Hand-over after the visit to an assembly-machine builder.

They need a small electric gripper for a pick-and-place unit: two fingers that close in parallel, on a head that also swivels. It hangs fingers down, picks parts of up to 0.15 kg and 5 to 9 mm wide, turns them and sets them down. Their present units mostly stop because wiring flexed by the swivel breaks. They want that cause gone.

**Motion**
- Grip: 3 mm a finger, 60 mm/s, 30 N with both fingers together.
- Swivel: 1000 degrees/s, 0.04 N m continuous and 0.11 N m peak. The fitter sets the swing anywhere from 30 to 270 degrees.
- It often waits under power, gripping and pressed against an end position.

**Loads**
- 70 N downward on each jaw, and 15 N near a fingertip, along the gripping direction.

**Room and mass**
- Within a circle of 85 mm about the swivel axis, cables apart.
- At most 100 mm from mounting face to the underside of the body, with fingers reaching at least 32 mm below that.
- At most 550 g with fingers.

**Fits to**
- Two M4 screws 25 mm apart with 6 mm centring sleeves, on top or on one side.
- 24 V, 19 W, through one four-pin M8 plug an axis: supply, ground and one signal for each direction. There is no room for an outside drive.
- Their usual 3 mm inductive switches, bought separately, must be able to confirm swivel ends and jaw state.

**Surroundings**
- Dry assembly hall, up to 35 °C, IP30.

We expect 400 a year. It is a premium product: reliability sells it before price does.

We have the usual precision workshop, with milling, turning, grinding and assembly. Outside suppliers do castings, mouldings, sheet metal, gears, printed parts, heat treatment, coatings and circuit boards.

# The design

**What the brief comes down to**

A 0.15 kg part weighs 1.5 N. At a friction coefficient of 0.15, two fingers pressing with 15 N each hold 2 × 15 × 0.15 = 4.5 N, three times the weight. The hard points are the wiring, the 100 mm of height and the finger's long lever.

**1. Both motors stand still**

A grip motor on the head needs a flexing cable or a slip ring. A motor 24 mm long below the spindle would also stretch the body from 88.8 to about 113 mm. I put both motors in the housing, so no wire crosses the swivel. They stand side by side, because end to end they would add the same 24 mm. Their centres are 22 mm apart, which leaves 6 mm between the 16 mm cans for their leads.

**2. A differential keeps the jaws still while the head turns**

The simplest drive is a shaft through a hollow spindle, with the grip motor following the head by software. Its reaction rules it out: 30 N × 1.5 mm = 0.045 N m would rest on the swivel motor, which gives 0.054 at the head and needs 0.04 of it for the swivel itself.

I use a spur differential instead. A 15-tooth sun drives three stepped planets of 30 and 15 teeth, and these drive a 30-tooth sun on the jaw pinion's shaft. The pinion turns a quarter of the first sun plus three quarters of the carrier. The swivel countershaft turns the carrier at 4/3 of head speed (80/20 × 25/75). With the grip motor held, pinion and head turn alike, and the grip torque cancels at the countershaft.

**3. One motor type and 16:1 on both axes**

The bought motor gives 4 mN m at 0.4 A and 9 mN m peak. I assume 85% gear efficiency.

| | Needed | Given |
|---|---|---|
| Swivel, rated | 0.04 N m | 4 × 16 × 0.85 = 54 mN m |
| Swivel, peak | 0.11 N m | 9 × 16 × 0.85 = 122 mN m |
| Grip, both jaws | 30 N | 54 mN m / 1.5 mm = 36 N |
| Swivel motor speed | 167 × 16 = 2670 rpm | about 16,000 rpm |
| Grip motor speed | 382 × 16 = 6110 rpm | about 16,000 rpm |

The speed given is what 24 V allows at 0.4 A: (24 − 0.4 × 18) V / 0.01 V s = 1680 rad/s.

All gears are module 0.3. The swivel and carrier stages both add up to 100 teeth, so one countershaft serves both at 15 mm from the axis.

**4. Rollers guide the jaws, because of the fingers' lever**

15 N near the fingertip acts 36 mm below the guide's middle: 544 N mm. Over about 18 mm of guide that is 30 N at each end. In a plain slide, 2 × 30 × 0.15 = 9 N of a jaw's 15 N would go into friction.

Each jaw therefore runs on two rows of 1.5 mm crossed rollers in a hardened, ground guide. Two upright needles between the jaws set the preload by their grade and end the stroke. The jaw tab sees 409 N mm at its M4 hole, or 26 MPa, and 476 N mm at its 4.65 × 4 mm neck, or 38 MPa.

A ten-tooth pinion between two racks moves the jaws together, turning 115 degrees for 3 mm. Two 2.2 mm waists make its shaft a torsion spring for the moment the jaws strike.

**5. The head hangs on a paired bearing**

Two 15 × 21 × 4 angular contact bearings, back to back, resist tilting. Picked shims clamp their rings. The spindle's bore takes two 4 mm bushes for the pinion shaft.

**6. The swing is set in a round T-groove**

Fixed stop holes would give only steps. Two stops slide in a groove round the collar, and each is clamped by two M2.5 screws into a curved nut. The pointer meets a pin backed by a polyurethane buffer, preloaded with about 7 N (estimate). Peak torque presses with 0.11 N m / 21.5 mm = 5.1 N, so a fresh buffer should not give. Polyurethane relaxes, and a loss of 27% uses up the margin, so the preload has to be measured after long holding.

Two brackets in the same groove hold the switches. Steel lugs on the jaws pass below them, so one pair of switches sees swivel end and jaw state.

**7. The electronics sit behind the rear panel**

Each axis has a control board and a power board, 5 mm apart, behind its M8 plug. At 0.4 A a motor turns 0.4² × 18 = 2.9 W into heat while it holds. A thermistor in each winding shuts its bridge off at 125 °C without help from the controller.

**Making, at 400 a year**

- Housing, collar, panel and motor plate: milled aluminium 6061. This volume doesn't repay a casting die, and the bores need machining anyway. The scale ring is turned and milled from 7075.
- Gears and shafts: turned and hobbed. Sun shaft, countershaft and pinion shaft are of case-hardening steel. Motor pinions, carrier wheel and cage are bronze.
- Guide and jaws: milled, case-hardened, ground. The racks are separate, so that the hob can run through.
- Fingers: milled 7075.
- Stops and T-nuts: milled C45.
- Lugs: laser-cut and bent 420 stainless steel, which inductive switches detect.
- Brackets and sliders: PA12, printed from powder without tooling.
- Bought: motors, bearings, bushes, roller cages, needles, plugs, screws and dowels.

**Assembly**

1. Bond the racks into the jaws. Slide jaws and roller cages into the guide, and add needles, lugs and end screws.
2. Screw guide and pointer to the spindle.
3. Put shim and bearings into the collar and close it with the scale ring. Press in the countershaft's lower bearing and the motor plate's dowels.
4. Push the spindle up through the bearings and screw on its wheel.
5. Lower the differential in, pinion between the racks, then the sun shaft and countershaft.
6. Let the motor plate, with both motors on it, sink over the upper bearings while head and jaws are rocked. Its dowels enter only once the pinions mesh.
7. Screw the housing on from below.
8. Hold the panel 40 mm behind the housing, plug in the leads and close it. Service goes the same way.
9. Feed the T-nuts in through the groove's opening. Clamp stops and brackets, and fit the fingers.

**Check against the brief**

- Broken swivel wiring: met, no wire moves.
- Part width 5 to 9 mm: met, the fingers go from 10 to 4 mm apart.
- Payload 0.15 kg: met while powered, up to 4.5 / 0.15 − 9.8 = 20 m/s² upward; the unit's acceleration has to be asked. There is no brake, so the part can drop when power fails. The buyer must say whether it may; if not, the grip needs a brake. The operating instructions must warn of this and call for a guard that keeps hands out from under the fingers.
- Stroke, speed and 30 N: met by the figures above.
- Swivel speed and torque: met by the same table.
- Swing 30 to 270 degrees: met by the stops' travel (180 − 75 − 75 = 30, 180 + 90 = 270), but the rear bracket must come out of its gap above 240 and the front one below 45.
- Switches: missed over part of the range. The two lugs serve swings of 135 to 215 degrees. Others need a second pair of lugs, and both brackets in one gap. The second pair isn't in the model yet. It has to be packed with every unit, with the two short sleeves it needs, but fitted only for those other swings, since at 180 degrees it would make both ends look alike to the switches. For the same swings, the fitting instructions must put both brackets into the wider gap between the stops; the right stop comes out through the groove's opening to let a bracket by. At a swing of 30 degrees the brackets then stand 180 − 30 = 150 degrees apart, and at 270 they stand 270 − 180 = 90 apart, so the extremes keep both. From 215 to 220 degrees the two don't fit: they would have to stand 35 to 40 degrees apart, the swing less 180, and each is 40 wide. One swivel end then has no switch. A narrower bracket has to be worked out for this, and the model doesn't have it.
- 70 N a jaw: to be tested. It acts 5.1 mm beside the rollers and tilts the jaw with 70 × 5.1 = 357 N mm against rollers and needles. At an open jaw's tab it also acts 9.75 mm from the rollers' middle, or 683 N mm lengthwise. The worst roller's load has to be worked out first.
- 15 N at the finger: to be tested. The tab's neck is safe at 38 MPa against a yield of about 600, but how far the guide gives is open.
- Circle of 85 mm: met, 76 mm over the plugs' ends.
- Height 100 mm: met, 88.8. Reach 32 mm: met, 36.7.
- Mass 550 g: met, 475 g.
- Mounting and plugs: met, with M4 threads 25 mm apart in 6 mm seats on top and one side, and a four-pin M8 plug an axis. On the side, the machine's plate must end within 65 mm of the top, or higher where switches stand up out of a bracket, because stops and brackets can stand out below it.
- 24 V, 19 W: missed at a hot peak, else to be tested. At rated load, at most 5.8 W of copper loss and 2.5 W of output leave room for the electronics. A swivel peak takes 0.81² × 18 = 11.8 W in that motor alone, and 14.6 W at 85 °C. With 2.3 W for turning at full speed and 2.4 W for gripping, that is 19.3 W before the electronics. The controller must cap it, or the buyer allow more for that moment.
- Long holding at 35 °C: to be tested. I estimate windings 50 K above the room.
- IP30: to be tested. The running gap round the head is 0.25 mm.
- Premium cost level: not costed.

Two risks stay open. The controller must brake to 500 degrees/s before a stop and to 20 mm/s before the jaws meet a part. If a part comes early, I estimate a blow of 320 N on both jaws together. The planets are of tempered steel, not surface-hardened, since 2 mm bores are hard to grind after hardening, so their flanks have little reserve. Both need a life test; if the flanks pit, the planets must be nitrided.

design.py (build123d, millimetres) builds the pieces and their assembly, and ends with product, the parts list, where each made piece names the folder of its shop programs. Its other words: bodies: what moves as one, the first standing still; joins: how the copies of a body hold; joints: a tree, each at 0 in the pose drawn; after: joints that move first; holds_by: the pair that keeps a setting, or hand, or load; stops: copies that meet at the end of a range; couples: gears, screws, belts and cables; cables: drawn only; order: each copy with the way it comes from, and how far; show: about six seconds of the product at work; stands: false if it is held, hung or bolted down; mounted: what a wall, door or bench holds; comes_out: pulls right out; part_of: the larger machine; yearly: how many are made in a year; spec: the ratings, loads, sizes and flows of such a product; turn: leaves its place by turning; drives: what moves each axis; tools: tool points with their payload; tolerances: datums, sizes and fits that matter, by piece. Part 1 of 3:

FILE: design.py
"""Electric grip-and-swivel module: two fixed brushless motors, a spur differential and a two-finger parallel gripper."""
import math

from build123d import *


# Fits and small threads
PRESS = 0.02  # a pressed shaft is this much over its bore
RUN = 0.03  # a running shaft is this much under its bore
CRUSH = 0.06  # the ribs of a plastic plug are this much over its socket
BOND = 0.02  # a bonded shaft is this much under its bore
SLIP = 0.04  # a pilot is this much under its recess
LEAD = 0.3  # lead-in chamfers
FINE_LEAD = 0.15  # the same on journals and gear bores
PITCH = {1.6: 0.35, 2: 0.4, 2.5: 0.45, 3: 0.5, 4: 0.7}  # ISO metric coarse
CLEAR = {1.6: 1.8, 2: 2.2, 2.5: 2.7, 3: 3.2, 4: 4.3}  # ISO 273 fine, but medium for M1.6
COUNTERBORE = {1.6: 3.3, 2: 4.1, 2.5: 5, 3: 6}
CAP_HEAD = {1.6: (3, 1.5), 2: (3.8, 1.5), 2.5: (4.5, 2), 3: (5.5, 2.5), 4: (7, 3)}  # ISO 4762: head and key
DRILL_POINT = 140
DOWEL_D, DOWEL_L = 2, 6  # ISO 2338
DOWEL_HOLE = 3.6  # reamed depth in the spindle
DOWEL_SLIDE, DOWEL_SLOT = 2.02, 2.3  # a dowel is tight in one piece and slides in the other; beside a pilot it stands in a radial slot

# Housing
TOP = 125.5  # the mounting face, over the fingertips
WIDTH, FRONT, REAR, HOUSING_H = 45, -22.5, 26.5, 48
SEAM = TOP - HOUSING_H
REAR_CHAMFER, EDGE = 1.5, 0.4
FACET_TOP, FACET_SEAM, FACET_ANGLE = 10, 19.4, 18  # half the front's width at both ends; the facets' turn
BADGE_W, BADGE_H, BADGE_DOWN, BADGE_T, BADGE_GAP = 25, 10, 17.3, 0.3, 0.2
FLUTE_DOWN, FLUTE_PITCH, FLUTE_R, FLUTE_DEEP = 30, 3.3, 1, 0.45
MOUNT_Y, MOUNT_PITCH, SIDE_DOWN = 2, 25, 3.75  # two M4 on top and two in the side
MOUNT_THREAD, SIDE_THREAD, SEAT_D, SEAT_DEEP = 8.9, 10.8, 6, 2.5  # seats for centring sleeves
TYPE_W, TYPE_H, TYPE_DOWN = 12, 42, 24.5  # recess for the type plate
ROOM, ROOM_R, ROOM_H = 40, 9.4, 36
CORNER_SCREWS = [(side * x, y) for x, y in ((19.2, -19), (19.5, 18)) for side in (1, -1)]
CORNER_THREAD, CORNER_SINK = 5.5, 2.7
WINDOW_W, WINDOW_H, WINDOW_R, WINDOW_Y = 37.6, 30, 2, 10.6

# Rear panel and what it carries
PANEL_W, PANEL_H, PANEL_R, PANEL_T, PANEL_DOWN, PANEL_GAP = 40.4, 44, 4, 3, 23, 0.1
PANEL_SCREWS = [(0, 4), (16.7, 42), (-16.7, 42)]  # x, and down from the top
PANEL_SINK, PANEL_THREAD = 2.1, 3.8
FIELD_W, FIELD_H, FIELD_R, FIELD_DOWN, FIELD_DEEP = 14.6, 29, 3, 21, 0.2
LABEL_H, LABEL_GAP = 15.4, 0.1  # a film in the lower half of each field
PLUG_PITCH, PLUG_SIDE, PLUG_DOWN, PLUG_OUT = 20.8, 1.2, 13.5, 8.7  # M8 x 1, IEC 61076-2-104
PLUG_D, PLUG_BODY, PLUG_HOLE, PLUG_THREAD, NUT_AF, NUT_T = 8, 7, 8.1, 9.4, 10, 1.5
PLUG_NOSE, PLUG_GROOVE_D, PLUG_GROOVE_W = 7, 6.2, 0.7  # the groove takes a snap-on cable
FLANGE_H, NEST, NEST_R, NEST_DEEP = 2.5, (12.6, 10.1), 2.5, 1  # the plug's hexagon lies in a nest, so that a cable's nut can't twist it
PLUG_PINS = [(-1.7, 0.5), (-1.08, -1.45), (1.7, 0.5), (1.08, -1.45)]  # x and z of pins 1 to 4: 24 V, first way, ground, second way
SWITCH_SIDE, SWITCH_DOWN, SWITCH_HOLE, CAP_PLUG, CAP_D, CAP_T = 0.6, 23.4, 5, 5.6, 7, 0.7
LIGHT_SIDES, LIGHT_DOWN, LIGHT_D, LIGHT_BODY, LIGHT_L = (3.2, -1.8), 30, 2.4, 3, 2.7
BOSS_SIDE, BOSS_DOWN, BOSS_D, BOSS_H, BOSS_THREAD = 5.3, 33.8, 4.5, 3.7, 3.8
BOARD_W, BOARD_H, BOARD_T, BOARD_R, BOARD_DOWN, BOARD_GAP = 16.3, 29, 1, 1.5, 22, 5
HEADER_SIDE, HEADER_DOWN, HEADER_PITCH, HEADER_ROWS, HEADER_HOLE = -6, 13.5, 1.27, 7, 0.65
PIN_HOLE, SPACER_D = 1, 4
SOCKET_W, SOCKET_L, SOCKET_H, SOCKET_DOWN = 11, 4.25, 2.9, 22.5  # JST SH, nine ways
CONTROL_Y = REAR - PANEL_T - BOSS_H - BOARD_T
POWER_Y = CONTROL_Y - BOARD_GAP
STACKS = (PLUG_PITCH / 2, -PLUG_PITCH / 2)  # grip, swivel

# Collar and scale ring
PLATE_T, COLLAR_D = 6, 44.9  # just inside the plate's sides
RUN_OUT = 9.5  # the plate's chamfer ends this far from where the collar meets its sides
SPIGOT_H, WELL_D, WELL_FLOOR, NICHE_D = 1, 34, TOP - 61, 9
GROOVE_Z, MOUTH, GROOVE_W, GROOVE_D, LIP_D = TOP - 71.5, 3.6, 5.4, 36, 42
ENTRY_ANGLE, ENTRY_ARC = 45, 29  # the lips are open for the T-nuts between the two stops at their widest setting
TIP_W, TIP_DEEP, TIP_CUTTER, TIP_END = 3, 1.5, 8, 20.4  # the tips of the stops' screws run in a slot, whose ends keep them from the entry
RING_Z, RING_BORE, RING_EDGE = TOP - 75, 32, 0.5
TICK_STEP, TICK_OUT, TICK_SHORT, TICK_LONG, TICK_DEEP = 15, 21.4, 1.6, 2.6, 0.2
RING_SCREW_R, RING_SCREWS, RING_SINK = 14, (0, 90, 180, 270), 2.1
MAIN_BORE, MAIN_OD, MAIN_W, MAIN_Z, MAIN_SHOULDER, MAIN_COLLAR = 15, 21, 4, TOP - 70, 19, 17
SHIM = 0.1  # over each stack of rings, picked at assembly to stand 0.02 proud
SMALL_BORE, SMALL_OD, SMALL_W, SMALL_SHOULDER, SMALL_RELIEF = 3, 7, 3, 5.5, 0.5  # bearing 683
SMALL_SEAT, SMALL_SLIDE = 6.99, 7.01  # its seats: N7 in the collar, H7 in the motor plate
SMALL_JOURNAL = 2.99  # the countershaft slides into its lower bearing, where no anvil reaches
GROOVE_TOP, GROOVE_BOTTOM = GROOVE_Z + GROOVE_W / 2, GROOVE_Z - GROOVE_W / 2
MAIN_TOP = MAIN_Z + 2 * MAIN_W + SHIM

# Motors and their plate
MOTOR_D, MOTOR_L, MOTOR_SHAFT, MOTOR_SHAFT_L, MOTOR_PILOT, MOTOR_PCD, MOTOR_LEAD = 16, 24, 2, 8.8, 6, 11, 20.5
MOTOR_TURNS = (120, 60)  # the way of each motor's lead and the line of its screws, which miss the bearing seats
LEAD_BEND, LEAD_LOOP, LEAD_LOW = 2.6, -9, 3.5  # the leads' first bend, and their loop: its y and its height over the plate
MAGNET_D, MAGNET_L, MAGNET_Z, FLAT, MOTOR_FLAT_L = 7, 15, 4, 0.2, 6
DECK_Z, DECK_T, DECK_GAP = TOP - 42, 3.5, 0.3
PAD_R, PAD_ANGLES, PAD_L, PAD_W, PAD_PITCH = 19.7, (135, 45, 315), 10, 5, 4.6
DECK_SINK, DECK_THREAD, MOTOR_SINK = 2.2, 4.4, 1.8
DECK_DOWEL_DEEP = 4  # the dowels enter the plate only after both pinions are in mesh
DECK_FOOT, MOTOR_Z = SEAM + SPIGOT_H, DECK_Z + DECK_T

# Gears: teeth and profile shift
MODULE, PRESSURE_ANGLE, BACKLASH, RACK_BACKLASH = 0.3, 20, 0.02, 0.05
MOTOR_GEAR, FIRST_GEAR = (14, 0.3), (56, -0.3)  # first stage of both axes
COUNTER_GEAR, SPINDLE_GEAR = (20, 0), (80, 0)  # second stage of the swivel
FEED_GEAR, CARRIER_GEAR = (25, 0), (75, 0)  # turns the carrier 4/3 as fast as the head
SUN_GEAR, PLANET_GEAR = (15, 0.3), (30, -0.3)  # both meshes of the differential
JAW_GEAR, JAW_GEAR_D = (10, 0.5), 3.76  # between the racks; its tips are turned down to a land of 0.16
COUNTER_ANGLE, SWIVEL_MOTOR_ANGLE, GRIP_MOTOR_ANGLE, PLANET_ANGLES = 225, 95, 0, (15, 135, 255)
MOTOR_GEAR_W, FIRST_W, FIRST_BORE, SUN_WHEEL_Z, COUNTER_WHEEL_Z = 2.8, 2, 3.5, TOP - 47, TOP - 44.5
SPINDLE_GEAR_Z, SPINDLE_GEAR_W, SPINDLE_TOP, SPINDLE_GEAR_BORE = WELL_FLOOR + 0.3, 2.5, TOP - 61, 6.4
WHEEL_SCREW_R, WHEEL_SCREWS, WHEEL_DOWEL, WHEEL_SINK, WHEEL_THREAD = 5.75, (0, 90, 180, 270), 45, 1.7, 4.4
FEED_Z, FEED_W, FEED_BORE, COUNTER_D = TOP - 58, 3.5, 5, 4.5
CARRIER_Z, CARRIER_FLOOR, CARRIER_RIM, CARRIER_HUB = TOP - 57.8, TOP - 55.2, 1, 6
SUN_RECESS, PINION_RECESS = 9.8, 5.8  # in the carrier wheel
CAGE_SEAT, CAGE_FIT, CAGE_FOOT, CAGE_POSITION = 3.5, 0.04, 1.2, 0.02  # three fitted feet centre and clock the cage on the carrier wheel
CAGE_D, CAGE_T, CAGE_POCKET, CAGE_HOLE, CAGE_SCREW_R, CAGE_THREAD = 19, 1.5, 10, 5.8, 7.4, 3.8
PLANET_Z, PLANET_W, PLANET_BORE, JOURNAL, END_PLAY = TOP - 51.9, 2.5, 3.5, 2, 0.05
FLOAT = 0.15  # end play of sun shaft and countershaft, for the tolerances between collar and motor plate
AXLE_COLLAR = (3.5, 0.4)  # takes the planet's thrust and keeps the floating axle in
SHAFT_D, OUTPUT_BORE, FLANGE_D, FLANGE_T = 4, 4.5, 5.5, 0.5
NECK_D, NECK_R, NECK_TOP, WAIST = 2.2, 1, TOP - 76.5, (TOP - 70.1, TOP - 66.1)  # neck and waist twist, and cushion the jaws' blow
PILOT_D, PILOT_OD, PILOT_L = 1.5, 3, 2  # the bush between sun and pinion shaft
JAW_GEAR_Z, JAW_GEAR_W = TOP - 86.8, 6
BUSH_OD, BUSH_L = 8, 4
CAGE_ROOF = PLANET_Z + PLANET_W + 2 * END_PLAY
OUTPUT_Z = CARRIER_FLOOR + END_PLAY
SHAFT_TOP = OUTPUT_Z + PLANET_W + FLANGE_T
SUN_Z = SHAFT_TOP + FLOAT

# Head
DISC_D, DISC_Z, DISC_T, DISC_GAP = 31.5, TOP - 75.2, 3.5, 0.3
GREASE_AT, GREASE_HEAD, GREASE_L = (2.4, 9.4), 4.5, 3  # a flush M2 screw, partly under the guide, shuts the bearings' grease in for life
GUIDE_L, GUIDE_W, GUIDE_Z, CHANNEL_W, CHANNEL_Z = 26, 18, TOP - 88.8, 10.9, TOP - 79.8
FLANK_STEP, FLANK_Z, FLANK_CHAMFER, GUIDE_CORNER = 0.2, TOP - 81.3, 1, 0.5
POCKET_W, POCKET_PITCH, POCKET_Z, POCKET_DEEP, POCKET_R = 4.2, 6, TOP - 81.8, 1.3, 1
CROSS_X, CROSS_Z, CROSS_D, CROSS_DEEP = 10, TOP - 78.5, 4.4, 2.8
QUENCH_R = 0.5  # inside corners of the hardened guide and jaws
GUIDE_SCREWS = [(x, y) for x in (10.8, -10.8) for y in (3, -3)]
GUIDE_DOWEL_Y, GUIDE_SINK, GUIDE_THREAD, GUIDE_BORE = 6.5, 2.1, 3.2, 4.5
ROLLER_D, ROLLER_L, ROLLER_Y, ROLLER_ROWS, ROLLER_PITCH, ROLLERS = 1.5, 1.4, 5.1, 4, 3, 7
ROOT_W, ROOT_ANGLE, ROOT_DEEP = 0.4, 60, 0.1  # reliefs for the grinding wheel: a slot in the guide's tracks, a vee in the jaws'
RETAINER_L, RETAINER_H, RETAINER_T = 20.4, 3.8, 0.5  # cage strip for crossed-roller guides of size 1
NEEDLE_D, NEEDLE_L, NEEDLE_END, NEEDLE_X, NEEDLE_HOLE = 2, 11.8, 0.8, 7.2, 2.05  # DIN 5402; they go in last, in the grade that preloads the guide
NEEDLE_GRADES = 0.01  # the grades run this far under size, so the jaws' races stand this much closer than a full needle
STROKE, JAW_L, JAW_IN, JAW_OUT, JAW_Z, JAW_BELOW, JAW_ABOVE = 3, 22, 0.1, 4.75, TOP - 84, 4.2, 4
TAB_X, TAB_T, TAB_W, TAB_H, TAB_GAP, TAB_FIT = 8.5, 4, 10, 8.2, 0.3, 0.02  # open, the tabs are 17 apart
TAB_SCREW, TAB_PINS, TAB_PIN_D, TAB_EDGE = 4, (6, 4), 1.5, 0.3
JAW_LID, RELIEF_L, RELIEF_Y, RECESS_W, RECESS_R = 1, 7.2, 2.1, STROKE + NEEDLE_D + SLIP, 0.75
RACK_L, RACK_H, RACK_BACK, RACK_R, RACK_GAPS = 7.6, 5.5, 2.8, 1.6, 7  # a rack of its own lets the hob run through
END_Y, END_THREAD, SLEEVE_D, SLEEVE_BORE, SLEEVE_L = 3.2, 3.7, 3.8, 2.05, 2
LUG_T, LUG_W, LUG_L, LUG_BELOW, LUG_R = 1, 3.8, 18, 3.6, 1.5
POINTER_T, POINTER_W, NOSE_W, NOSE_TIP, NOSE_FILLET = 3.8, 24, 5, 24.3, 3
NOSE_POINT, NOSE_LAND, NOSE_TOP, NOSE_SLOPE, NOSE_RAMP = 1.3, 1, 2, 15, 4
POINTER_SCREW_Y, POINTER_SINK, POINTER_DOWEL = 12.7, 3, (8, 11.3)  # dowels of the smallest reamer's size
POINTER_SEAT, KNOCK_OUT = 2.6, 1.5  # the dowels stand on a step, so they can't drop out
POINTER_GAP = 0.1  # to the guide's flank, for each has its own dowels
TAB_Z = GUIDE_Z - TAB_H
TRACK_DEEP = ROLLER_D / math.sqrt(2)
RACE_Y = (NEEDLE_D - NEEDLE_GRADES) / 2
JAW_MID = TAB_X + TAB_T - JAW_L / 2

# Fingers
FINGER_TOP, FINGER_TIP, FINGER_IN, FINGER_OUT = TOP - 90, 0, 5, 16
FINGER_KNEE, FINGER_END, FINGER_STEP, FINGER_FILLET = 10.5, 11, (24.5, 22), 2
GRIP_BEVEL, BACK_BEVEL, BEVEL_ANGLE = 2, 1.6, 30
FINGER_SCREW_L = FINGER_OUT - TAB_X  # it ends flush with the tab

# Stops and sensor brackets
STOP_R, STOP_ARC, STOP_TOP, STOP_BOTTOM, STOP_CHAMFERS, EAR_CHAMFER = 27.8, 35, 4.8, -7.8, (1, 1.5), 1.7
FOOT_R, FOOT_TOP, FOOT_Y, EAR_BOTTOM = 19, -3.65, 3.5, -3
STOP_MIDDLE, NUT_SCREW, STOP_SEAT = 19, 8, 25
PIN_X, PIN_Z, PIN_D = 21.5, -5.75, 2
PIN_GUIDE, PIN_BORE, PIN_COLLAR, SET_SCREW_L, SET_D, SET_THREAD = 1.5, 2.5, 1, 3, 3.1, 4
BUFFER_D, BUFFER_L, BUFFER_SQUEEZE = 2, 5, 0.5  # preloaded with 7 N by its set screw, it takes 17 mJ before the pointer meets the foot
NUT_ARC, NUT_GAP = 28, 0.15
BRACKET_R, BRACKET_H, BRACKET_CHAMFER, BRACKET_W, BRACKET_TAPER = 34.5, 10.5, 2, 21.2, 14
SLIDER_X, SLIDER_W, SLIDER_PLAY, SLIDER_TRAVEL, BRACKET_SEAT = 3.9, 4.4, 0.2, 2.1, 31.7
CLAMP_D, CLAMP_L, CLAMP_HEAD, CLAMP_Y, CLAMP_Z, CLAMP_SEAT = 1.6, 10, 3.6, 24.5, 2.9, 7.2
CLAMP_PILOT, RIB_GAP, RIB_GAP_END, TONGUE = 1.25, 2.6, 30.6, 1.2
CHEEK_GAP = 0.5  # the cheeks stand clear of the collar, so that they can swing
RIB_BELOW = GROOVE_Z - RING_Z - RING_EDGE  # the middle rib's foot ends with the scale ring's rim, and the pointer passes under it
SENSOR_R, SENSOR_HOLE, SLIT = 27.3, 3, 0.6  # for 3 mm inductive switches, which are options
SHOE_W, SHOE_IN, SHOE_OUT, SHOE_T, SHOE_R, SHOE_LIP = 6.4, -2.4, 7, 2.7, 2.2, 1
CAP_OUT, CAP_R, CAP_PLATE = 3.8, 3, 0.8
SLOT_END = SENSOR_R + SLIDER_TRAVEL + SLIDER_W / 2

UP = (Align.CENTER, Align.CENTER, Align.MIN)
DOWN = (Align.CENTER, Align.CENTER, Align.MAX)
THROUGH = 100


def polar(radius, angle, about=(0, 0)):
    return about[0] + radius * math.cos(math.radians(angle)), about[1] + radius * math.sin(math.radians(angle))


def tan(angle):
    return math.tan(math.radians(angle))


def centres(gear, mate):
    return MODULE * (gear[0] + mate[0]) / 2


def tip_r(gear):
    return MODULE * (gear[0] / 2 + 1 + gear[1])


def meshed(gear, mate, way, mate_turn):
    """The turn at which a gear, lying that way from its mate, is in mesh with it."""
    return way + 180 + 180 / gear[0] + (way - mate_turn) * mate[0] / gear[0]


COUNTER_AT = polar(centres(COUNTER_GEAR, SPINDLE_GEAR), COUNTER_ANGLE)
SWIVEL_MOTOR_AT = polar(centres(MOTOR_GEAR, FIRST_GEAR), SWIVEL_MOTOR_ANGLE, COUNTER_AT)
GRIP_MOTOR_AT = polar(centres(MOTOR_GEAR, FIRST_GEAR), GRIP_MOTOR_ANGLE)
MOTORS_AT = (GRIP_MOTOR_AT, SWIVEL_MOTOR_AT)
MOTOR_SCREWS = [polar(side * MOTOR_PCD / 2, turn, place) for place, turn in zip(MOTORS_AT, MOTOR_TURNS) for side in (1, -1)]
PLANETS_AT = [polar(centres(SUN_GEAR, PLANET_GEAR), angle) for angle in PLANET_ANGLES]
CAGE_SCREWS = [polar(CAGE_SCREW_R, angle + 60) for angle in PLANET_ANGLES]
DECK_SCREWS = [polar(PAD_PITCH / 2, angle + 90, polar(PAD_R, angle)) for angle in PAD_ANGLES]
DECK_DOWELS = [polar(PAD_PITCH / 2, angle - 90, polar(PAD_R, angle)) for angle in PAD_ANGLES[::2]]
POINTER_DOWELS = [(side * POINTER_DOWEL[0], -POINTER_DOWEL[1]) for side in (1, -1)]
HEADER_PINS = [(HEADER_SIDE + (column - 0.5) * HEADER_PITCH, BOARD_DOWN - HEADER_DOWN + ((HEADER_ROWS - 1) / 2 - row) * HEADER_PITCH) for row in range(HEADER_ROWS) for column in (0, 1)]
BOARD_SCREWS = [(side * BOSS_SIDE, BOARD_DOWN - BOSS_DOWN) for side in (1, -1)]
RACK_LINE = MODULE * (JAW_GEAR[0] / 2 + JAW_GEAR[1])
RACK_Z = JAW_LID - JAW_BELOW + RACK_H / 2
FACET_NORMAL = Vector(tan(FACET_ANGLE), -1, tan(FACET_ANGLE) * (FACET_SEAM - FACET_TOP) / HOUSING_H).normalized()


def half_section(*points):
    """The half section of a round piece, as (radius, z) corners."""
    with BuildSketch(Plane.XZ) as section:
        Polygon(*points, align=None)
    return section.sketch


def ring_section(bore, outside, width, lead=FINE_LEAD, rim=0):
    """The half section of a ring on z = 0, with a lead-in at both ends of its bore and its rim."""
    r, out = bore / 2, outside / 2
    return half_section(*dict.fromkeys([(r + lead, 0), (out - rim, 0), (out, rim), (out, width - rim), (out - rim, width), (r + lead, width), (r, width - lead), (r, lead)]))


def shaft_section(*steps):
    """The half section of a shaft from (diameter, z from, z to, lead-in below, lead-in above) steps."""
    points = [(0, steps[0][1])]
    for d, low, high, below, above in steps:
        points += [(d / 2 - below, low), (d / 2, low + below)] if below else [(d / 2, low)]
        points += [(d / 2, high - above), (d / 2 - above, high)] if above else [(d / 2, high)]
    return half_section(*dict.fromkeys(points), (0, steps[-1][2]))


def tooth_gaps(gear, z=0, blank=None):
    """The gaps between involute teeth on the plane at z, in a blank of full or given diameter; a tooth points along +x."""
    teeth, shift = gear
    pitch_r, angle = MODULE * teeth / 2, math.radians(PRESSURE_ANGLE)
    base_r, root_r, out_r = pitch_r * math.cos(angle), tip_r(gear) - 2.25 * MODULE, (blank / 2 if blank else tip_r(gear)) + 0.02
    thickness = MODULE * (math.pi / 2 + 2 * shift * math.tan(angle)) - BACKLASH

    def flank(r, side):
        roll = math.acos(min(base_r / r, 1))
        tooth = thickness / (2 * pitch_r) + math.tan(angle) - angle - math.tan(roll) + roll
        return polar(r, 180 / teeth + side * (180 / teeth - math.degrees(tooth)))

    foot_r = max(base_r, root_r)
    with BuildSketch() as gap:
        with BuildLine():
            for side in (1, -1):
                ThreePointArc(*[flank(r, side) for r in (foot_r, (foot_r + out_r) / 2, out_r)])
                if foot_r > root_r:
                    Line(flank(root_r, side), flank(foot_r, side))
            Line(flank(root_r, 1), flank(root_r, -1))
            Polyline(flank(out_r, 1), polar(out_r + MODULE, 180 / teeth), flank(out_r, -1))
        make_face()
    with BuildSketch(Plane.XY.offset(z)) as gaps:
        with PolarLocations(0, teeth):
            add(gap.sketch)
    return gaps.sketch


def drilled(d, depth):
    """A blind hole down from the origin, with the drill's point."""
    with BuildPart() as hole:
        revolve(half_section((0, 0), (d / 2, 0), (d / 2, -depth), (0, -depth - d / 2 / tan(DRILL_POINT / 2))), Axis.Z)
    return hole.part


def tapped(d, depth):
    """A blind thread down from the origin, in a hole drilled 1.6 pitches deeper."""
    with BuildPart() as hole:
        add(drilled(d - PITCH[d], depth + 1.6 * PITCH[d]))
        Cylinder(d / 2, depth, align=DOWN)
    return hole.part


def reamed(d, depth):
    """A blind reamed hole down from the origin."""
    with BuildPart() as hole:
        add(drilled(d - 0.1, depth + 0.55))
        Cylinder(d / 2, depth, align=DOWN)
    return hole.part


def counterbored(d, sink, depth):
    """The way for a cap screw down from the origin."""
    with BuildPart() as hole:
        Cylinder(COUNTERBORE[d] / 2, sink, align=DOWN)
        Cylinder(CLEAR[d] / 2, depth, align=DOWN)
    return hole.part


def lead_in(d, lead=LEAD):
    """The chamfer at the mouth of a bore that goes down from the origin."""
    with BuildPart() as cone:
        Cone(d / 2, d / 2 + lead, lead, align=DOWN)
    return cone.part


def facing(origin, way):
    """A place whose z axis points that way."""
    return Plane(origin, z_dir=way).location


def below(x, y, z):
    return Location((x, y, z), (180, 0, 0))


def body_outline(z):
    """The outline of housing and end plate, before the facets are cut."""
    with BuildSketch(Plane.XY.offset(z)) as outline:
        with Locations((0, (FRONT + REAR) / 2)):
            Rectangle(WIDTH, REAR - FRONT)
        chamfer(outline.vertices().group_by(Axis.Y)[-1], REAR_CHAMFER)
    return outline.sketch


def facet(side):
    """The plane of a front facet; z = 0 is the seam."""
    return Plane((side * FACET_SEAM, FRONT, 0), z_dir=(side * FACET_NORMAL.X, FACET_NORMAL.Y, FACET_NORMAL.Z))


def make_housing():
    with BuildPart() as housing:
        extrude(body_outline(0), HOUSING_H)
        for side in (1, -1):
            split(bisect_by=facet(side), keep=Keep.BOTTOM)
        chamfer(housing.edges().group_by(Axis.Z)[-1], EDGE)
        with BuildSketch():  # room for gears and motors
            RectangleRounded(ROOM, ROOM, ROOM_R)
        extrude(amount=ROOM_H, mode=Mode.SUBTRACT)
        chamfer(housing.faces().sort_by(Axis.Z)[0].inner_wires()[0].edges(), LEAD)
        with BuildSketch(Plane.XZ.offset(-FRONT)):  # the badge's recess
            with Locations((0, HOUSING_H - BADGE_DOWN)):
                SlotOverall(BADGE_W + 2 * BADGE_GAP, BADGE_H + 2 * BADGE_GAP)
        extrude(amount=-BADGE_T, mode=Mode.SUBTRACT)
        with BuildSketch(Plane.YZ):  # three flutes across the front
            with Locations(*[(FRONT - FLUTE_R + FLUTE_DEEP, HOUSING_H - FLUTE_DOWN - k * FLUTE_PITCH) for k in range(3)]):
                Circle(FLUTE_R)
        extrude(amount=WIDTH / 2, both=True, mode=Mode.SUBTRACT)
        with BuildSketch(Plane.YZ.offset(-WIDTH / 2)):  # the type plate's recess
            with Locations((MOUNT_Y, HOUSING_H - TYPE_DOWN)):
                SlotOverall(TYPE_H, TYPE_W, rotation=90)
        extrude(amount=BADGE_T, mode=Mode.SUBTRACT)
        with BuildSketch(Plane.XZ.offset(-REAR)):  # the panel's recess and the window for the boards
            with Locations((0, HOUSING_H - PANEL_DOWN)):
                RectangleRounded(PANEL_W + 2 * PANEL_GAP, PANEL_H + 2 * PANEL_GAP, PANEL_R + PANEL_GAP)
        extrude(amount=PANEL_T, mode=Mode.SUBTRACT)
        with BuildSketch(Plane.XZ.offset(-REAR)):
            with Locations((0, HOUSING_H - BOARD_DOWN)):
                RectangleRounded(WINDOW_W, WINDOW_H, WINDOW_R)
        extrude(amount=REAR - WINDOW_Y, mode=Mode.SUBTRACT)
        with Locations(*[facing((x, REAR - PANEL_T, HOUSING_H - down), (0, 1, 0)) for x, down in PANEL_SCREWS]):
            add(tapped(2, PANEL_THREAD), mode=Mode.SUBTRACT)
        with Locations(*[(side * MOUNT_PITCH / 2, MOUNT_Y, HOUSING_H) for side in (1, -1)]):  # top mounting
            add(tapped(4, MOUNT_THREAD), mode=Mode.SUBTRACT)
            Cylinder(SEAT_D / 2, SEAT_DEEP, align=DOWN, mode=Mode.SUBTRACT)
        with Locations(*[facing((-WIDTH / 2, MOUNT_Y + side * MOUNT_PITCH / 2, HOUSING_H - SIDE_DOWN), (-1, 0, 0)) for side in (1, -1)]):  # side mounting
            Cylinder((4 - PITCH[4]) / 2, WIDTH, align=DOWN, mode=Mode.SUBTRACT)
            Cylinder(4 / 2, SIDE_THREAD, align=DOWN, mode=Mode.SUBTRACT)
            Cylinder(SEAT_D / 2, SEAT_DEEP, align=DOWN, mode=Mode.SUBTRACT)
        with Locations(*[facing((WIDTH / 2, MOUNT_Y + side * MOUNT_PITCH / 2, HOUSING_H - SIDE_DOWN), (1, 0, 0)) for side in (1, -1)]):
            add(lead_in(4 - PITCH[4]), mode=Mode.SUBTRACT)
        with Locations(*[below(x, y, 0) for x, y in CORNER_SCREWS]):
            add(tapped(2.5, CORNER_THREAD), mode=Mode.SUBTRACT)
    return housing.part


def make_badge():
    with BuildPart() as badge:
        with BuildSketch():
            SlotOverall(BADGE_W, BADGE_H)
        extrude(amount=BADGE_T)
    return badge.part


def on_panel(side, down):
    """The places of one feature of both board stacks on the panel, whose x runs along the product's -x."""
    return [(-stack - side, PANEL_DOWN - down) for stack in STACKS]


PANEL_BOSSES = on_panel(BOSS_SIDE, BOSS_DOWN) + on_panel(-BOSS_SIDE, BOSS_DOWN)
PANEL_LIGHTS = [place for side in LIGHT_SIDES for place in on_panel(side, LIGHT_DOWN)]
PANEL_HOLES = [(-x, PANEL_DOWN - down) for x, down in PANEL_SCREWS]


def make_panel():  # z = 0 is the outer face
    with BuildPart() as panel:
        with BuildSketch():
            RectangleRounded(PANEL_W, PANEL_H, PANEL_R)
        extrude(amount=-PANEL_T)
        chamfer(panel.edges().group_by(Axis.Z)[-1], LEAD)
        with BuildSketch():
            with Locations(*on_panel(PLUG_SIDE, FIELD_DOWN)):
                RectangleRounded(FIELD_W, FIELD_H, FIELD_R)
        extrude(amount=-FIELD_DEEP, mode=Mode.SUBTRACT)
        with Locations(*[below(x, y, -PANEL_T - BOSS_H) for x, y in PANEL_BOSSES]):
            Cylinder(BOSS_D / 2, BOSS_H, align=DOWN)
            add(tapped(2, BOSS_THREAD), mode=Mode.SUBTRACT)
        for places, d in ((on_panel(PLUG_SIDE, PLUG_DOWN), PLUG_HOLE), (on_panel(SWITCH_SIDE, SWITCH_DOWN), SWITCH_HOLE), (PANEL_LIGHTS, LIGHT_D)):
            with Locations(*places):
                Cylinder(d / 2, PANEL_T, align=DOWN, mode=Mode.SUBTRACT)
        with BuildSketch(Plane.XY.offset(-PANEL_T)):
            with Locations(*on_panel(PLUG_SIDE, PLUG_DOWN)):
                RectangleRounded(*NEST, NEST_R)
        extrude(amount=NEST_DEEP, mode=Mode.SUBTRACT)
        with Locations(*PANEL_HOLES):
            add(counterbored(2, PANEL_SINK, PANEL_T), mode=Mode.SUBTRACT)
    return panel.part


LABEL_DOWN = FIELD_DOWN + (FIELD_H - LABEL_H) / 2 - LABEL_GAP


def make_label():
    with BuildPart() as label:
        with BuildSketch():
            RectangleRounded(FIELD_W - 2 * LABEL_GAP, LABEL_H, FIELD_R - LABEL_GAP)
            for sides, down, d in (([SWITCH_SIDE], SWITCH_DOWN, SWITCH_HOLE), (LIGHT_SIDES, LIGHT_DOWN, LIGHT_D)):
                with Locations(*[(PLUG_SIDE - side, LABEL_DOWN - down) for side in sides]):
                    Circle(d / 2 + LABEL_GAP, mode=Mode.SUBTRACT)
        extrude(amount=FIELD_DEEP)
    return label.part


def entry_window(z):
    """Where the groove's lips are cut away, on the plane at z."""
    with BuildSketch(Plane.XY.offset(z)) as window:
        Polygon((0, 0), *[polar(COLLAR_D, ENTRY_ANGLE + side * ENTRY_ARC / 2) for side in (-1, 1)], align=None)
        Circle(GROOVE_D / 2 + 1, mode=Mode.SUBTRACT)
    return window.sketch


def make_collar():  # z = 0 is the seam
    lip, roof, floor = GROOVE_Z + MOUTH / 2 - SEAM, GROOVE_TOP - SEAM, WELL_FLOOR - SEAM
    with BuildPart() as collar:
        extrude(body_outline(-PLATE_T), PLATE_T)
        for side in (1, -1):
            split(bisect_by=facet(side), keep=Keep.BOTTOM)
        chamfer(collar.edges().group_by(Axis.Z)[0], EDGE)
        with BuildSketch(Plane.XY.offset(-PLATE_T)):
            Rectangle(WIDTH, 2 * RUN_OUT)
            Rectangle(2 * RUN_OUT, -FRONT, align=(Align.CENTER, Align.MAX))
        extrude(amount=EDGE)
        revolve(half_section((0, -PLATE_T), (0, roof), (LIP_D / 2, roof), (LIP_D / 2, lip), (COLLAR_D / 2, lip), (COLLAR_D / 2, -PLATE_T)), Axis.Z)
        extrude(entry_window(lip), roof - lip, mode=Mode.SUBTRACT)
        with BuildSketch():  # spigot for the housing
            RectangleRounded(ROOM - 2 * SLIP, ROOM - 2 * SLIP, ROOM_R - SLIP)
        extrude(amount=SPIGOT_H)
        with BuildSketch(Plane.XY.offset(SPIGOT_H)):  # gear well
            Circle(WELL_D / 2)
            with Locations(COUNTER_AT):
                Circle(NICHE_D / 2)
        extrude(amount=floor - SPIGOT_H, mode=Mode.SUBTRACT)
        with Locations(below(0, 0, roof)):  # seat of the bearing pair
            Cylinder(MAIN_OD / 2, MAIN_TOP - GROOVE_TOP, align=DOWN, mode=Mode.SUBTRACT)
            Cylinder(MAIN_SHOULDER / 2, floor - roof, align=DOWN, mode=Mode.SUBTRACT)
            add(lead_in(MAIN_OD), mode=Mode.SUBTRACT)
        with Locations((*COUNTER_AT, floor)):  # seat of the countershaft's bearing
            Cylinder(SMALL_SEAT / 2, SMALL_W, align=DOWN, mode=Mode.SUBTRACT)
            Cylinder(SMALL_SHOULDER / 2, SMALL_W + SMALL_RELIEF, align=DOWN, mode=Mode.SUBTRACT)
            add(lead_in(SMALL_SEAT, FINE_LEAD), mode=Mode.SUBTRACT)
        with Locations(*[(*polar(RING_SCREW_R, angle), floor) for angle in RING_SCREWS]):
            add(counterbored(2, RING_SINK, floor - roof), mode=Mode.SUBTRACT)
        with Locations(*[(x, y, SPIGOT_H) for x, y in DECK_SCREWS]):
            add(tapped(2, DECK_THREAD), mode=Mode.SUBTRACT)
        with Locations(*[(x, y, SPIGOT_H) for x, y in DECK_DOWELS]):
            add(reamed(DOWEL_D, DECK_DOWEL_DEEP), mode=Mode.SUBTRACT)
        with Locations(*[below(x, y, -PLATE_T) for x, y in CORNER_SCREWS]):
            add(counterbored(2.5, CORNER_SINK, PLATE_T), mode=Mode.SUBTRACT)
    return collar.part


def ticks():
    """Angle, inner and outer radius of each tick of the scale."""
    return [(angle, TICK_OUT - (TICK_SHORT if angle % 45 else TICK_LONG), TICK_OUT) for angle in range(0, 360, TICK_STEP)]


RING_H, RING_FLOOR, RING_LIP = GROOVE_TOP - RING_Z, GROOVE_BOTTOM - RING_Z, GROOVE_Z - MOUTH / 2 - RING_Z
RING_RECESS, RING_SEAT = DISC_Z + DISC_T + DISC_GAP - RING_Z, MAIN_Z - RING_Z
TIP_R, TIP_Z = (GROOVE_D + TIP_CUTTER) / 2 - TIP_DEEP, GROOVE_Z - TIP_W / 2 - RING_Z


def make_scale_ring():  # closes the T-groove and holds the bearings' outer rings
    with BuildPart() as ring:
        revolve(half_section((RING_BORE / 2, 0), (COLLAR_D / 2 - RING_EDGE, 0), (COLLAR_D / 2, RING_EDGE), (COLLAR_D / 2, RING_LIP), (LIP_D / 2, RING_LIP), (LIP_D / 2, RING_FLOOR),
                             (GROOVE_D / 2, RING_FLOOR), (GROOVE_D / 2, RING_H), (MAIN_OD / 2 + LEAD, RING_H), (MAIN_OD / 2, RING_H - LEAD), (MAIN_OD / 2, RING_SEAT),
                             (MAIN_SHOULDER / 2, RING_SEAT), (MAIN_SHOULDER / 2, RING_RECESS), (RING_BORE / 2, RING_RECESS)), Axis.Z)
        extrude(entry_window(RING_FLOOR), RING_LIP - RING_FLOOR, mode=Mode.SUBTRACT)
        with BuildSketch(Plane.XY.offset(TIP_Z)):
            with BuildLine() as way:
                CenterArc((0, 0), TIP_R, ENTRY_ANGLE + TIP_END, 360 - 2 * TIP_END)
            SlotArc(way.edge(), TIP_CUTTER)
        extrude(amount=TIP_W, mode=Mode.SUBTRACT)
        with Locations(*[(*polar(RING_SCREW_R, angle), RING_H) for angle in RING_SCREWS]):
            Cylinder(2 / 2, RING_H - RING_RECESS, align=DOWN, mode=Mode.SUBTRACT)
        for angle, start, end in ticks():
            with BuildSketch(Plane((*polar(start, angle), 0), x_dir=(0, 0, 1), z_dir=(*polar(1, angle), 0))):
                Polygon((0, -TICK_DEEP), (TICK_DEEP, 0), (0, TICK_DEEP), align=None)
            extrude(amount=end - start, mode=Mode.SUBTRACT)
    return ring.part


def make_motor_plate():  # z = 0 is its underside, on three pads
    pad = DECK_Z - DECK_FOOT
    with BuildPart() as plate:
        with BuildSketch():
            RectangleRounded(ROOM - 2 * DECK_GAP, ROOM - 2 * DECK_GAP, ROOM_R - DECK_GAP)
        extrude(amount=DECK_T)
        with BuildSketch():
            with Locations(*[Location(polar(PAD_R, angle), angle + 90) for angle in PAD_ANGLES]):
                SlotOverall(PAD_L, PAD_W)
        extrude(amount=-pad)
        with Locations(below(0, 0, 0), below(*COUNTER_AT, 0)):
            Cylinder(SMALL_SLIDE / 2, SMALL_W, align=DOWN, mode=Mode.SUBTRACT)
            Cylinder(SMALL_SHOULDER / 2, DECK_T, align=DOWN, mode=Mode.SUBTRACT)
            add(lead_in(SMALL_SLIDE), mode=Mode.SUBTRACT)
        with Locations(*MOTORS_AT):
            Cylinder(MOTOR_PILOT / 2, DECK_T, align=UP, mode=Mode.SUBTRACT)
        with Locations(*[(x, y, DECK_T) for x, y in MOTORS_AT]):
            add(lead_in(MOTOR_PILOT), mode=Mode.SUBTRACT)
        with Locations(*[below(x, y, 0) for x, y in MOTOR_SCREWS]):
            add(counterbored(1.6, MOTOR_SINK, DECK_T), mode=Mode.SUBTRACT)
        with Locations(*[(x, y, DECK_T) for x, y in DECK_SCREWS]):
            add(counterbored(2, DECK_SINK, DECK_T + pad), mode=Mode.SUBTRACT)
        with Locations(*[below(x, y, -pad) for x, y in DECK_DOWELS]):
            Cylinder(DOWEL_SLIDE / 2, DECK_T + pad, align=DOWN, mode=Mode.SUBTRACT)
            add(lead_in(DOWEL_SLIDE), mode=Mode.SUBTRACT)
    return plate.part


def plain_gear(gear, bore, width, lead=FINE_LEAD):
    with BuildPart() as wheel:
        revolve(ring_section(bore, 2 * tip_r(gear), width, lead, LEAD), Axis.Z)
        extrude(tooth_gaps(gear), width, mode=Mode.SUBTRACT)
    return wheel.part


def make_motor_pinion():
    return plain_gear(MOTOR_GEAR, MOTOR_SHAFT, MOTOR_GEAR_W)


def make_first_wheel():
    return plain_gear(FIRST_GEAR, FIRST_BORE, FIRST_W)


def make_carrier_pinion():
    return plain_gear(FEED_GEAR, FEED_BORE, FEED_W)


PLANET_FLATS = PLANET_BORE - 2 * FLAT


def make_planet_wheel():  # two flats in its bore, square to a tooth, time it on its pinion
    with BuildPart() as wheel:
        add(plain_gear(PLANET_GEAR, PLANET_FLATS - 0.1, PLANET_W, FLAT + 0.05 + FINE_LEAD))
        with BuildSketch():
            Circle(PLANET_BORE / 2)
            Rectangle(PLANET_FLATS, PLANET_BORE + 1, mode=Mode.INTERSECT)
        extrude(amount=PLANET_W, mode=Mode.SUBTRACT)
    return wheel.part


def make_output_sun():
    return plain_gear(PLANET_GEAR, OUTPUT_BORE, PLANET_W)


def from_foot(*steps):
    """A shaft's steps, given by their levels, with z = 0 at the lower end."""
    return [(d, low - steps[0][1], high - steps[0][1], *leads) for d, low, high, *leads in steps]


COUNTER_FOOT, SUN_FOOT, AXLE_FOOT, PLANET_FOOT = WELL_FLOOR - SMALL_W, SUN_Z - PILOT_L, CARRIER_Z + 0.4, OUTPUT_Z + AXLE_COLLAR[1] + END_PLAY
COUNTER_STEPS = from_foot((SMALL_JOURNAL, COUNTER_FOOT, WELL_FLOOR, FINE_LEAD, 0), (SMALL_BORE + 1, WELL_FLOOR, SPINDLE_GEAR_Z, 0, 0), (2 * tip_r(COUNTER_GEAR), SPINDLE_GEAR_Z, FEED_Z, LEAD, 0),
                          (FEED_BORE + PRESS, FEED_Z, FEED_Z + FEED_W, 0, FINE_LEAD), (COUNTER_D, FEED_Z + FEED_W, COUNTER_WHEEL_Z, 0, 0),
                          (FIRST_BORE + PRESS, COUNTER_WHEEL_Z, DECK_Z - FLOAT, 0, 0.1), (SMALL_BORE, DECK_Z - FLOAT, DECK_Z - FLOAT + SMALL_W, 0, FINE_LEAD))
SUN_STEPS = from_foot((PILOT_D - RUN, SUN_FOOT, SUN_Z, FINE_LEAD, 0), (2 * tip_r(SUN_GEAR), SUN_Z, SUN_WHEEL_Z, LEAD, 0),
                      (FIRST_BORE + PRESS, SUN_WHEEL_Z, DECK_Z, 0, 0.1), (SMALL_BORE, DECK_Z, DECK_Z + SMALL_W, 0, FINE_LEAD))
AXLE_STEPS = from_foot((JOURNAL - RUN, AXLE_FOOT, OUTPUT_Z, FINE_LEAD, 0), (AXLE_COLLAR[0], OUTPUT_Z, OUTPUT_Z + AXLE_COLLAR[1], 0, 0),
                       (JOURNAL - RUN, OUTPUT_Z + AXLE_COLLAR[1], CAGE_ROOF + CAGE_T - 0.1, 0, FINE_LEAD))
PLANET_STEPS = from_foot((2 * tip_r(SUN_GEAR), PLANET_FOOT, PLANET_Z, LEAD, 0), (PLANET_BORE - BOND, PLANET_Z, PLANET_Z + PLANET_W, 0, FINE_LEAD))
PINION_STEPS = from_foot((JAW_GEAR_D, JAW_GEAR_Z, JAW_GEAR_Z + JAW_GEAR_W, LEAD, 0), (SHAFT_D - RUN, JAW_GEAR_Z + JAW_GEAR_W, OUTPUT_Z, 0, 0),
                         (OUTPUT_BORE + PRESS, OUTPUT_Z, OUTPUT_Z + PLANET_W, 0.1, 0), (FLANGE_D, OUTPUT_Z + PLANET_W, SHAFT_TOP, 0, 0))
PINION_WAISTS = [(low - JAW_GEAR_Z, high - JAW_GEAR_Z) for low, high in ((JAW_GEAR_Z + JAW_GEAR_W, NECK_TOP), WAIST)]


def toothed_shaft(steps, gear, step):
    """A stepped shaft with teeth on one of its steps."""
    d, low, high, *_ = steps[step]
    with BuildPart() as shaft:
        revolve(shaft_section(*steps), Axis.Z)
        extrude(tooth_gaps(gear, low, d), high - low, mode=Mode.SUBTRACT)
    return shaft.part


def make_countershaft():
    return toothed_shaft(COUNTER_STEPS, COUNTER_GEAR, 2)


def make_sun_shaft():
    return toothed_shaft(SUN_STEPS, SUN_GEAR, 1)


def make_planet_pinion():  # its wheel is keyed and bonded on, in a jig that holds a tooth of each in line; a press would close the bore
    with BuildPart() as pinion:
        add(toothed_shaft(PLANET_STEPS, SUN_GEAR, 0))
        Cylinder(JOURNAL / 2, PLANET_STEPS[-1][2], align=UP, mode=Mode.SUBTRACT)
        with Locations(*[(side * (PLANET_BORE - BOND) / 2, 0, PLANET_STEPS[-1][1]) for side in (1, -1)]):  # two flats, square to a tooth
            Box(2 * FLAT, PLANET_BORE, PLANET_W, align=UP, mode=Mode.SUBTRACT)
    return pinion.part


def make_planet_axle():
    with BuildPart() as axle:
        revolve(shaft_section(*AXLE_STEPS), Axis.Z)
    return axle.part


def make_pinion_shaft():  # its neck lets the hob run out; the sun shaft's pilot runs in its upper end
    with BuildPart() as shaft:
        add(toothed_shaft(PINION_STEPS, JAW_GEAR, 0))
        for low, high in PINION_WAISTS:
            with BuildSketch(Plane.XZ) as waist:
                Polygon((NECK_D / 2, low), (NECK_D / 2 + 1, low - 1), (NECK_D / 2 + 1, high + 1), (NECK_D / 2, high), align=None)
                fillet(waist.vertices().group_by(Axis.X)[0], NECK_R)
            revolve(axis=Axis.Z, mode=Mode.SUBTRACT)
        with Locations((0, 0, SHAFT_TOP - JAW_GEAR_Z)):
            add(reamed(PILOT_OD, PILOT_L), mode=Mode.SUBTRACT)
    return shaft.part


WHEEL_HUB, WHEEL_RECESS = SPINDLE_GEAR_Z - MAIN_TOP, SPINDLE_TOP - MAIN_TOP
WHEEL_H = WHEEL_HUB + SPINDLE_GEAR_W


def make_spindle_wheel():  # its hub clamps the bearings' inner rings through a shim
    with BuildPart() as wheel:
        revolve(half_section((MAIN_BORE / 2 + FINE_LEAD, 0), (MAIN_COLLAR / 2, 0), (MAIN_COLLAR / 2, WHEEL_HUB), (tip_r(SPINDLE_GEAR), WHEEL_HUB), (tip_r(SPINDLE_GEAR), WHEEL_H),
                             (SPINDLE_GEAR_BORE / 2, WHEEL_H), (SPINDLE_GEAR_BORE / 2, WHEEL_RECESS), (MAIN_BORE / 2, WHEEL_RECESS), (MAIN_BORE / 2, FINE_LEAD)), Axis.Z)
        extrude(tooth_gaps(SPINDLE_GEAR, WHEEL_HUB), SPINDLE_GEAR_W, mode=Mode.SUBTRACT)
        with Locations(*[(*polar(WHEEL_SCREW_R, angle), WHEEL_H) for angle in WHEEL_SCREWS]):
            add(counterbored(1.6, WHEEL_SINK, WHEEL_H), mode=Mode.SUBTRACT)
        with BuildSketch():
            with Locations(polar(WHEEL_SCREW_R, WHEEL_DOWEL)):
                SlotOverall(DOWEL_SLOT, DOWEL_SLIDE, rotation=WHEEL_DOWEL)
        extrude(amount=WHEEL_H, mode=Mode.SUBTRACT)
    return wheel.part


CARRIER_T, CARRIER_FOOT = CARRIER_FLOOR - CARRIER_Z, SPINDLE_TOP + END_PLAY - CARRIER_Z


def make_carrier_wheel():
    top = CARRIER_T + CARRIER_RIM
    with BuildPart() as wheel:
        revolve(half_section((SHAFT_D / 2 + FINE_LEAD, CARRIER_FOOT), (CARRIER_HUB / 2, CARRIER_FOOT), (CARRIER_HUB / 2, 0), (tip_r(CARRIER_GEAR), 0), (tip_r(CARRIER_GEAR), top), (SUN_RECESS / 2, top),
                             (SUN_RECESS / 2, CARRIER_T), (SHAFT_D / 2 + FINE_LEAD, CARRIER_T), (SHAFT_D / 2, CARRIER_T - FINE_LEAD), (SHAFT_D / 2, CARRIER_FOOT + FINE_LEAD)), Axis.Z)
        extrude(tooth_gaps(CARRIER_GEAR), top, mode=Mode.SUBTRACT)
        for places, d in ((PLANETS_AT, PINION_RECESS), (CAGE_SCREWS, CAGE_SEAT)):
            with Locations(*[(x, y, top) for x, y in places]):
                Cylinder(d / 2, CARRIER_RIM, align=DOWN, mode=Mode.SUBTRACT)
        with Locations(*PLANETS_AT):
            Cylinder(JOURNAL / 2, CARRIER_T, align=UP, mode=Mode.SUBTRACT)
        with Locations(*[below(x, y, 0) for x, y in CAGE_SCREWS]):
            add(counterbored(1.6, WHEEL_SINK, CARRIER_T), mode=Mode.SUBTRACT)
    return wheel.part


CAGE_LEG = CAGE_ROOF - CARRIER_FLOOR


def make_planet_cage():
    with BuildPart() as cage:
        with BuildSketch(Plane.XY.offset(CAGE_FOOT)):
            Circle(CAGE_D / 2)
            Circle(CAGE_HOLE / 2, mode=Mode.SUBTRACT)
        extrude(amount=CAGE_LEG + CAGE_T - CAGE_FOOT)
        with Locations(*CAGE_SCREWS):
            Cylinder((CAGE_SEAT - CAGE_FIT) / 2, CAGE_FOOT, align=UP)
        chamfer(cage.edges().group_by(Axis.Z)[0], LEAD)
        with Locations((0, 0), *PLANETS_AT):
            Cylinder(CAGE_POCKET / 2, CAGE_LEG, align=UP, mode=Mode.SUBTRACT)
        with Locations(*PLANETS_AT):
            Cylinder(JOURNAL / 2, CAGE_LEG + CAGE_T, align=UP, mode=Mode.SUBTRACT)
        with Locations(*[below(x, y, 0) for x, y in CAGE_SCREWS]):
            add(tapped(1.6, CAGE_THREAD), mode=Mode.SUBTRACT)
    return cage.part


SPINDLE_L, SPINDLE_SHOULDER = SPINDLE_TOP - DISC_Z, MAIN_Z - DISC_Z

def make_spindle():  # head disc and hollow spindle; the pointer fits on either side
    with BuildPart() as spindle:
        revolve(half_section((BUSH_OD / 2 + LEAD, 0), (DISC_D / 2 - LEAD, 0), (DISC_D / 2, LEAD), (DISC_D / 2, DISC_T), (MAIN_COLLAR / 2, DISC_T), (MAIN_COLLAR / 2, SPINDLE_SHOULDER),
                             (MAIN_BORE / 2, SPINDLE_SHOULDER), (MAIN_BORE / 2, SPINDLE_L - LEAD), (MAIN_BORE / 2 - LEAD, SPINDLE_L), (BUSH_OD / 2 + FINE_LEAD, SPINDLE_L),
                             (BUSH_OD / 2, SPINDLE_L - FINE_LEAD), (BUSH_OD / 2, LEAD)), Axis.Z)
        with Locations(*[(x, y, DISC_T) for x, y in GUIDE_SCREWS]):
            add(counterbored(2, GUIDE_SINK, DISC_T), mode=Mode.SUBTRACT)
        with Locations(below(0, GUIDE_DOWEL_Y, 0), below(0, -GUIDE_DOWEL_Y, 0), (*polar(WHEEL_SCREW_R, WHEEL_DOWEL), SPINDLE_L)):
            add(reamed(DOWEL_D, DOWEL_HOLE), mode=Mode.SUBTRACT)
        with Locations(*[(*polar(WHEEL_SCREW_R, angle), SPINDLE_L) for angle in WHEEL_SCREWS]):
            add(tapped(1.6, WHEEL_THREAD), mode=Mode.SUBTRACT)
        with Locations((0, POINTER_SCREW_Y), (0, -POINTER_SCREW_Y)):
            Cylinder(3 / 2, DISC_T, align=UP, mode=Mode.SUBTRACT)
        with GridLocations(2 * POINTER_DOWEL[0], 2 * POINTER_DOWEL[1], 2, 2):
            Cylinder(DOWEL_D / 2, DISC_T, align=UP, mode=Mode.SUBTRACT)
        with Locations(below(*GREASE_AT, 0)):
            CounterSinkHole(2 / 2, GREASE_HEAD / 2, DISC_T, 90)
    return spindle.part


def raceways(sides, z):
    """The V-tracks of two rows of crossed rollers about the level z, on the plane x = 0."""
    with BuildSketch(Plane.YZ) as tracks:
        with Locations(*[(side * ROLLER_Y, z + row * ROLLER_ROWS / 2) for side in sides for row in (1, -1)]):
            Rectangle(ROLLER_D, ROLLER_D, rotation=45)
    return tracks.sketch


def track_mouths(sides, x, z):
    """The places where the tracks end, on the plane at x."""
    return [facing((x, side * ROLLER_Y, z + row * ROLLER_ROWS / 2), (x, 0, 0)) for side in sides for row in (1, -1)]


GUIDE_H = DISC_Z - GUIDE_Z


def cross_bore():
    """A flat-bottomed bore down from the origin, with a round corner."""
    with BuildPart() as bore:
        Cylinder(CROSS_D / 2, CROSS_DEEP, align=DOWN)
        fillet(bore.edges().sort_by(Axis.Z)[0], QUENCH_R)
    return bore.part


def make_guide():  # z = 0 is the face where the jaws emerge
    flank = GUIDE_W / 2 - FLANK_STEP
    with BuildPart() as guide:
        with BuildSketch(Plane.YZ) as section:
            Polygon((0, GUIDE_H), (0, CHANNEL_Z - GUIDE_Z), (CHANNEL_W / 2, CHANNEL_Z - GUIDE_Z), (CHANNEL_W / 2, EDGE), (CHANNEL_W / 2 + EDGE, 0), (flank - FLANK_CHAMFER, 0),
                    (flank, FLANK_CHAMFER), (flank, FLANK_Z - GUIDE_Z), (GUIDE_W / 2, FLANK_Z - GUIDE_Z), (GUIDE_W / 2, GUIDE_H), align=None)
            fillet(section.vertices().sort_by_distance((CHANNEL_W / 2, CHANNEL_Z - GUIDE_Z))[0], QUENCH_R)
            mirror(about=Plane.YZ)
        extrude(amount=GUIDE_L / 2, both=True)
        with BuildSketch() as plan:
            Rectangle(GUIDE_L, GUIDE_W)
            chamfer(plan.vertices(), GUIDE_CORNER)
        extrude(amount=GUIDE_H, mode=Mode.INTERSECT)
        extrude(raceways((1, -1), JAW_Z - GUIDE_Z), GUIDE_L / 2, both=True, mode=Mode.SUBTRACT)
        with Locations(*track_mouths((1, -1), GUIDE_L / 2, JAW_Z - GUIDE_Z)):  # the cages go in at this end
            add(lead_in(ROLLER_D), mode=Mode.SUBTRACT)
        with Locations(*[(0, 0, JAW_Z - GUIDE_Z + row * ROLLER_ROWS / 2) for row in (1, -1)]):
            Box(GUIDE_L, 2 * (ROLLER_Y + TRACK_DEEP + ROOT_DEEP), ROOT_W, mode=Mode.SUBTRACT)
        for side in (1, -1):
            with BuildSketch(Plane.XZ.offset(side * GUIDE_W / 2)):  # four pockets in each flank, open below
                with GridLocations(POCKET_PITCH, 0, 4, 1):
                    RectangleRounded(POCKET_W, 2 * (POCKET_Z - GUIDE_Z), POCKET_R)
            extrude(amount=POCKET_DEEP, both=True, mode=Mode.SUBTRACT)
            with Locations(*[facing((x, side * GUIDE_W / 2, CROSS_Z - GUIDE_Z), (0, side, 0)) for x in (CROSS_X, -CROSS_X)]):
                add(cross_bore(), mode=Mode.SUBTRACT)
        for places, d in (([(0, 0)], GUIDE_BORE), ([(NEEDLE_X, 0), (-NEEDLE_X, 0)], NEEDLE_HOLE)):  # for the pinion and the needles
            with Locations(*[(x, y, GUIDE_H) for x, y in places]):
                Cylinder(d / 2, DISC_Z - CHANNEL_Z, align=DOWN, mode=Mode.SUBTRACT)
        with Locations(*[(x, y, GUIDE_H) for x, y in GUIDE_SCREWS]):
            add(tapped(2, GUIDE_THREAD), mode=Mode.SUBTRACT)
        with Locations((0, GUIDE_DOWEL_Y, GUIDE_H), (0, -GUIDE_DOWEL_Y, GUIDE_H)):
            add(reamed(DOWEL_SLIDE, DOWEL_L / 2), mode=Mode.SUBTRACT)
    return guide.part


JAW_TAB_X, JAW_TAB_TOP, JAW_TAB_END = TAB_X - JAW_MID, -JAW_BELOW - TAB_GAP, TAB_Z - JAW_Z
TAB_HOLES = [(side * TAB_PINS[0] / 2, JAW_TAB_END + TAB_SCREW - side * TAB_PINS[1] / 2) for side in (1, -1)]


def make_jaw():  # the origin is the middle of its length, between its two tracks
    with BuildPart() as jaw:
        with Locations((JAW_TAB_X + TAB_T / 2, 0, JAW_TAB_TOP)):
            Box(TAB_T, TAB_W - TAB_FIT, JAW_TAB_TOP - JAW_TAB_END, align=DOWN)
        chamfer(jaw.edges().sort_by(Axis.Z)[:8], TAB_EDGE)
        with BuildSketch(Plane.XZ.offset(-JAW_IN)):
            Polygon((-JAW_L / 2, JAW_ABOVE), (-JAW_L / 2, -JAW_BELOW), (JAW_TAB_X, -JAW_BELOW), (JAW_TAB_X, JAW_TAB_TOP), (JAW_L / 2, JAW_TAB_TOP), (JAW_L / 2, JAW_ABOVE), align=None)
        extrude(amount=JAW_IN - JAW_OUT)
        extrude(raceways((1,), 0), JAW_L / 2, both=True, mode=Mode.SUBTRACT)
        with Locations(*track_mouths((1,), JAW_L / 2, 0), *track_mouths((1,), -JAW_L / 2, 0)):
            add(lead_in(ROLLER_D), mode=Mode.SUBTRACT)
        with BuildSketch(Plane.YZ):
            with Locations(*[(ROLLER_Y - TRACK_DEEP - ROOT_DEEP, row * ROLLER_ROWS / 2) for row in (1, -1)]):
                Polygon((0, 0), polar(1, -ROOT_ANGLE / 2), polar(1, ROOT_ANGLE / 2), align=None)
        extrude(amount=JAW_L / 2, both=True, mode=Mode.SUBTRACT)
        with BuildSketch(Plane.XZ):  # the rack's pocket
            with Locations((0, RACK_Z)):
                RectangleRounded(RACK_L, RACK_H, RACK_R)
        extrude(amount=-RACK_BACK, mode=Mode.SUBTRACT)
        fillet(jaw.edges(Select.LAST).group_by(Axis.Y)[-1], QUENCH_R)
        with Locations((0, 0, RACK_Z)):  # the pinion's way in
            Box(RELIEF_L, 2 * RELIEF_Y, JAW_ABOVE - RACK_Z, align=UP, mode=Mode.SUBTRACT)
        with BuildSketch(Plane.XZ):  # the needles roll in these recesses, whose ends stop the stroke
            with Locations((NEEDLE_X, JAW_ABOVE), (-NEEDLE_X, JAW_ABOVE)):
                RectangleRounded(RECESS_W, 2 * (JAW_ABOVE + JAW_BELOW - JAW_LID), RECESS_R)
        extrude(amount=-RACE_Y, mode=Mode.SUBTRACT)
        with Locations(*[facing((side * JAW_L / 2, END_Y, 0), (side, 0, 0)) for side in (1, -1)]):
            add(tapped(2, END_THREAD), mode=Mode.SUBTRACT)
        with BuildSketch(Plane.YZ.offset(JAW_TAB_X)):  # M4 and two pin holes for the finger
            with Locations((0, JAW_TAB_END + TAB_SCREW)):
                Circle(4 / 2)
            with Locations(*TAB_HOLES):
                Circle(TAB_PIN_D / 2)
        extrude(amount=TAB_T, mode=Mode.SUBTRACT)
    return jaw.part
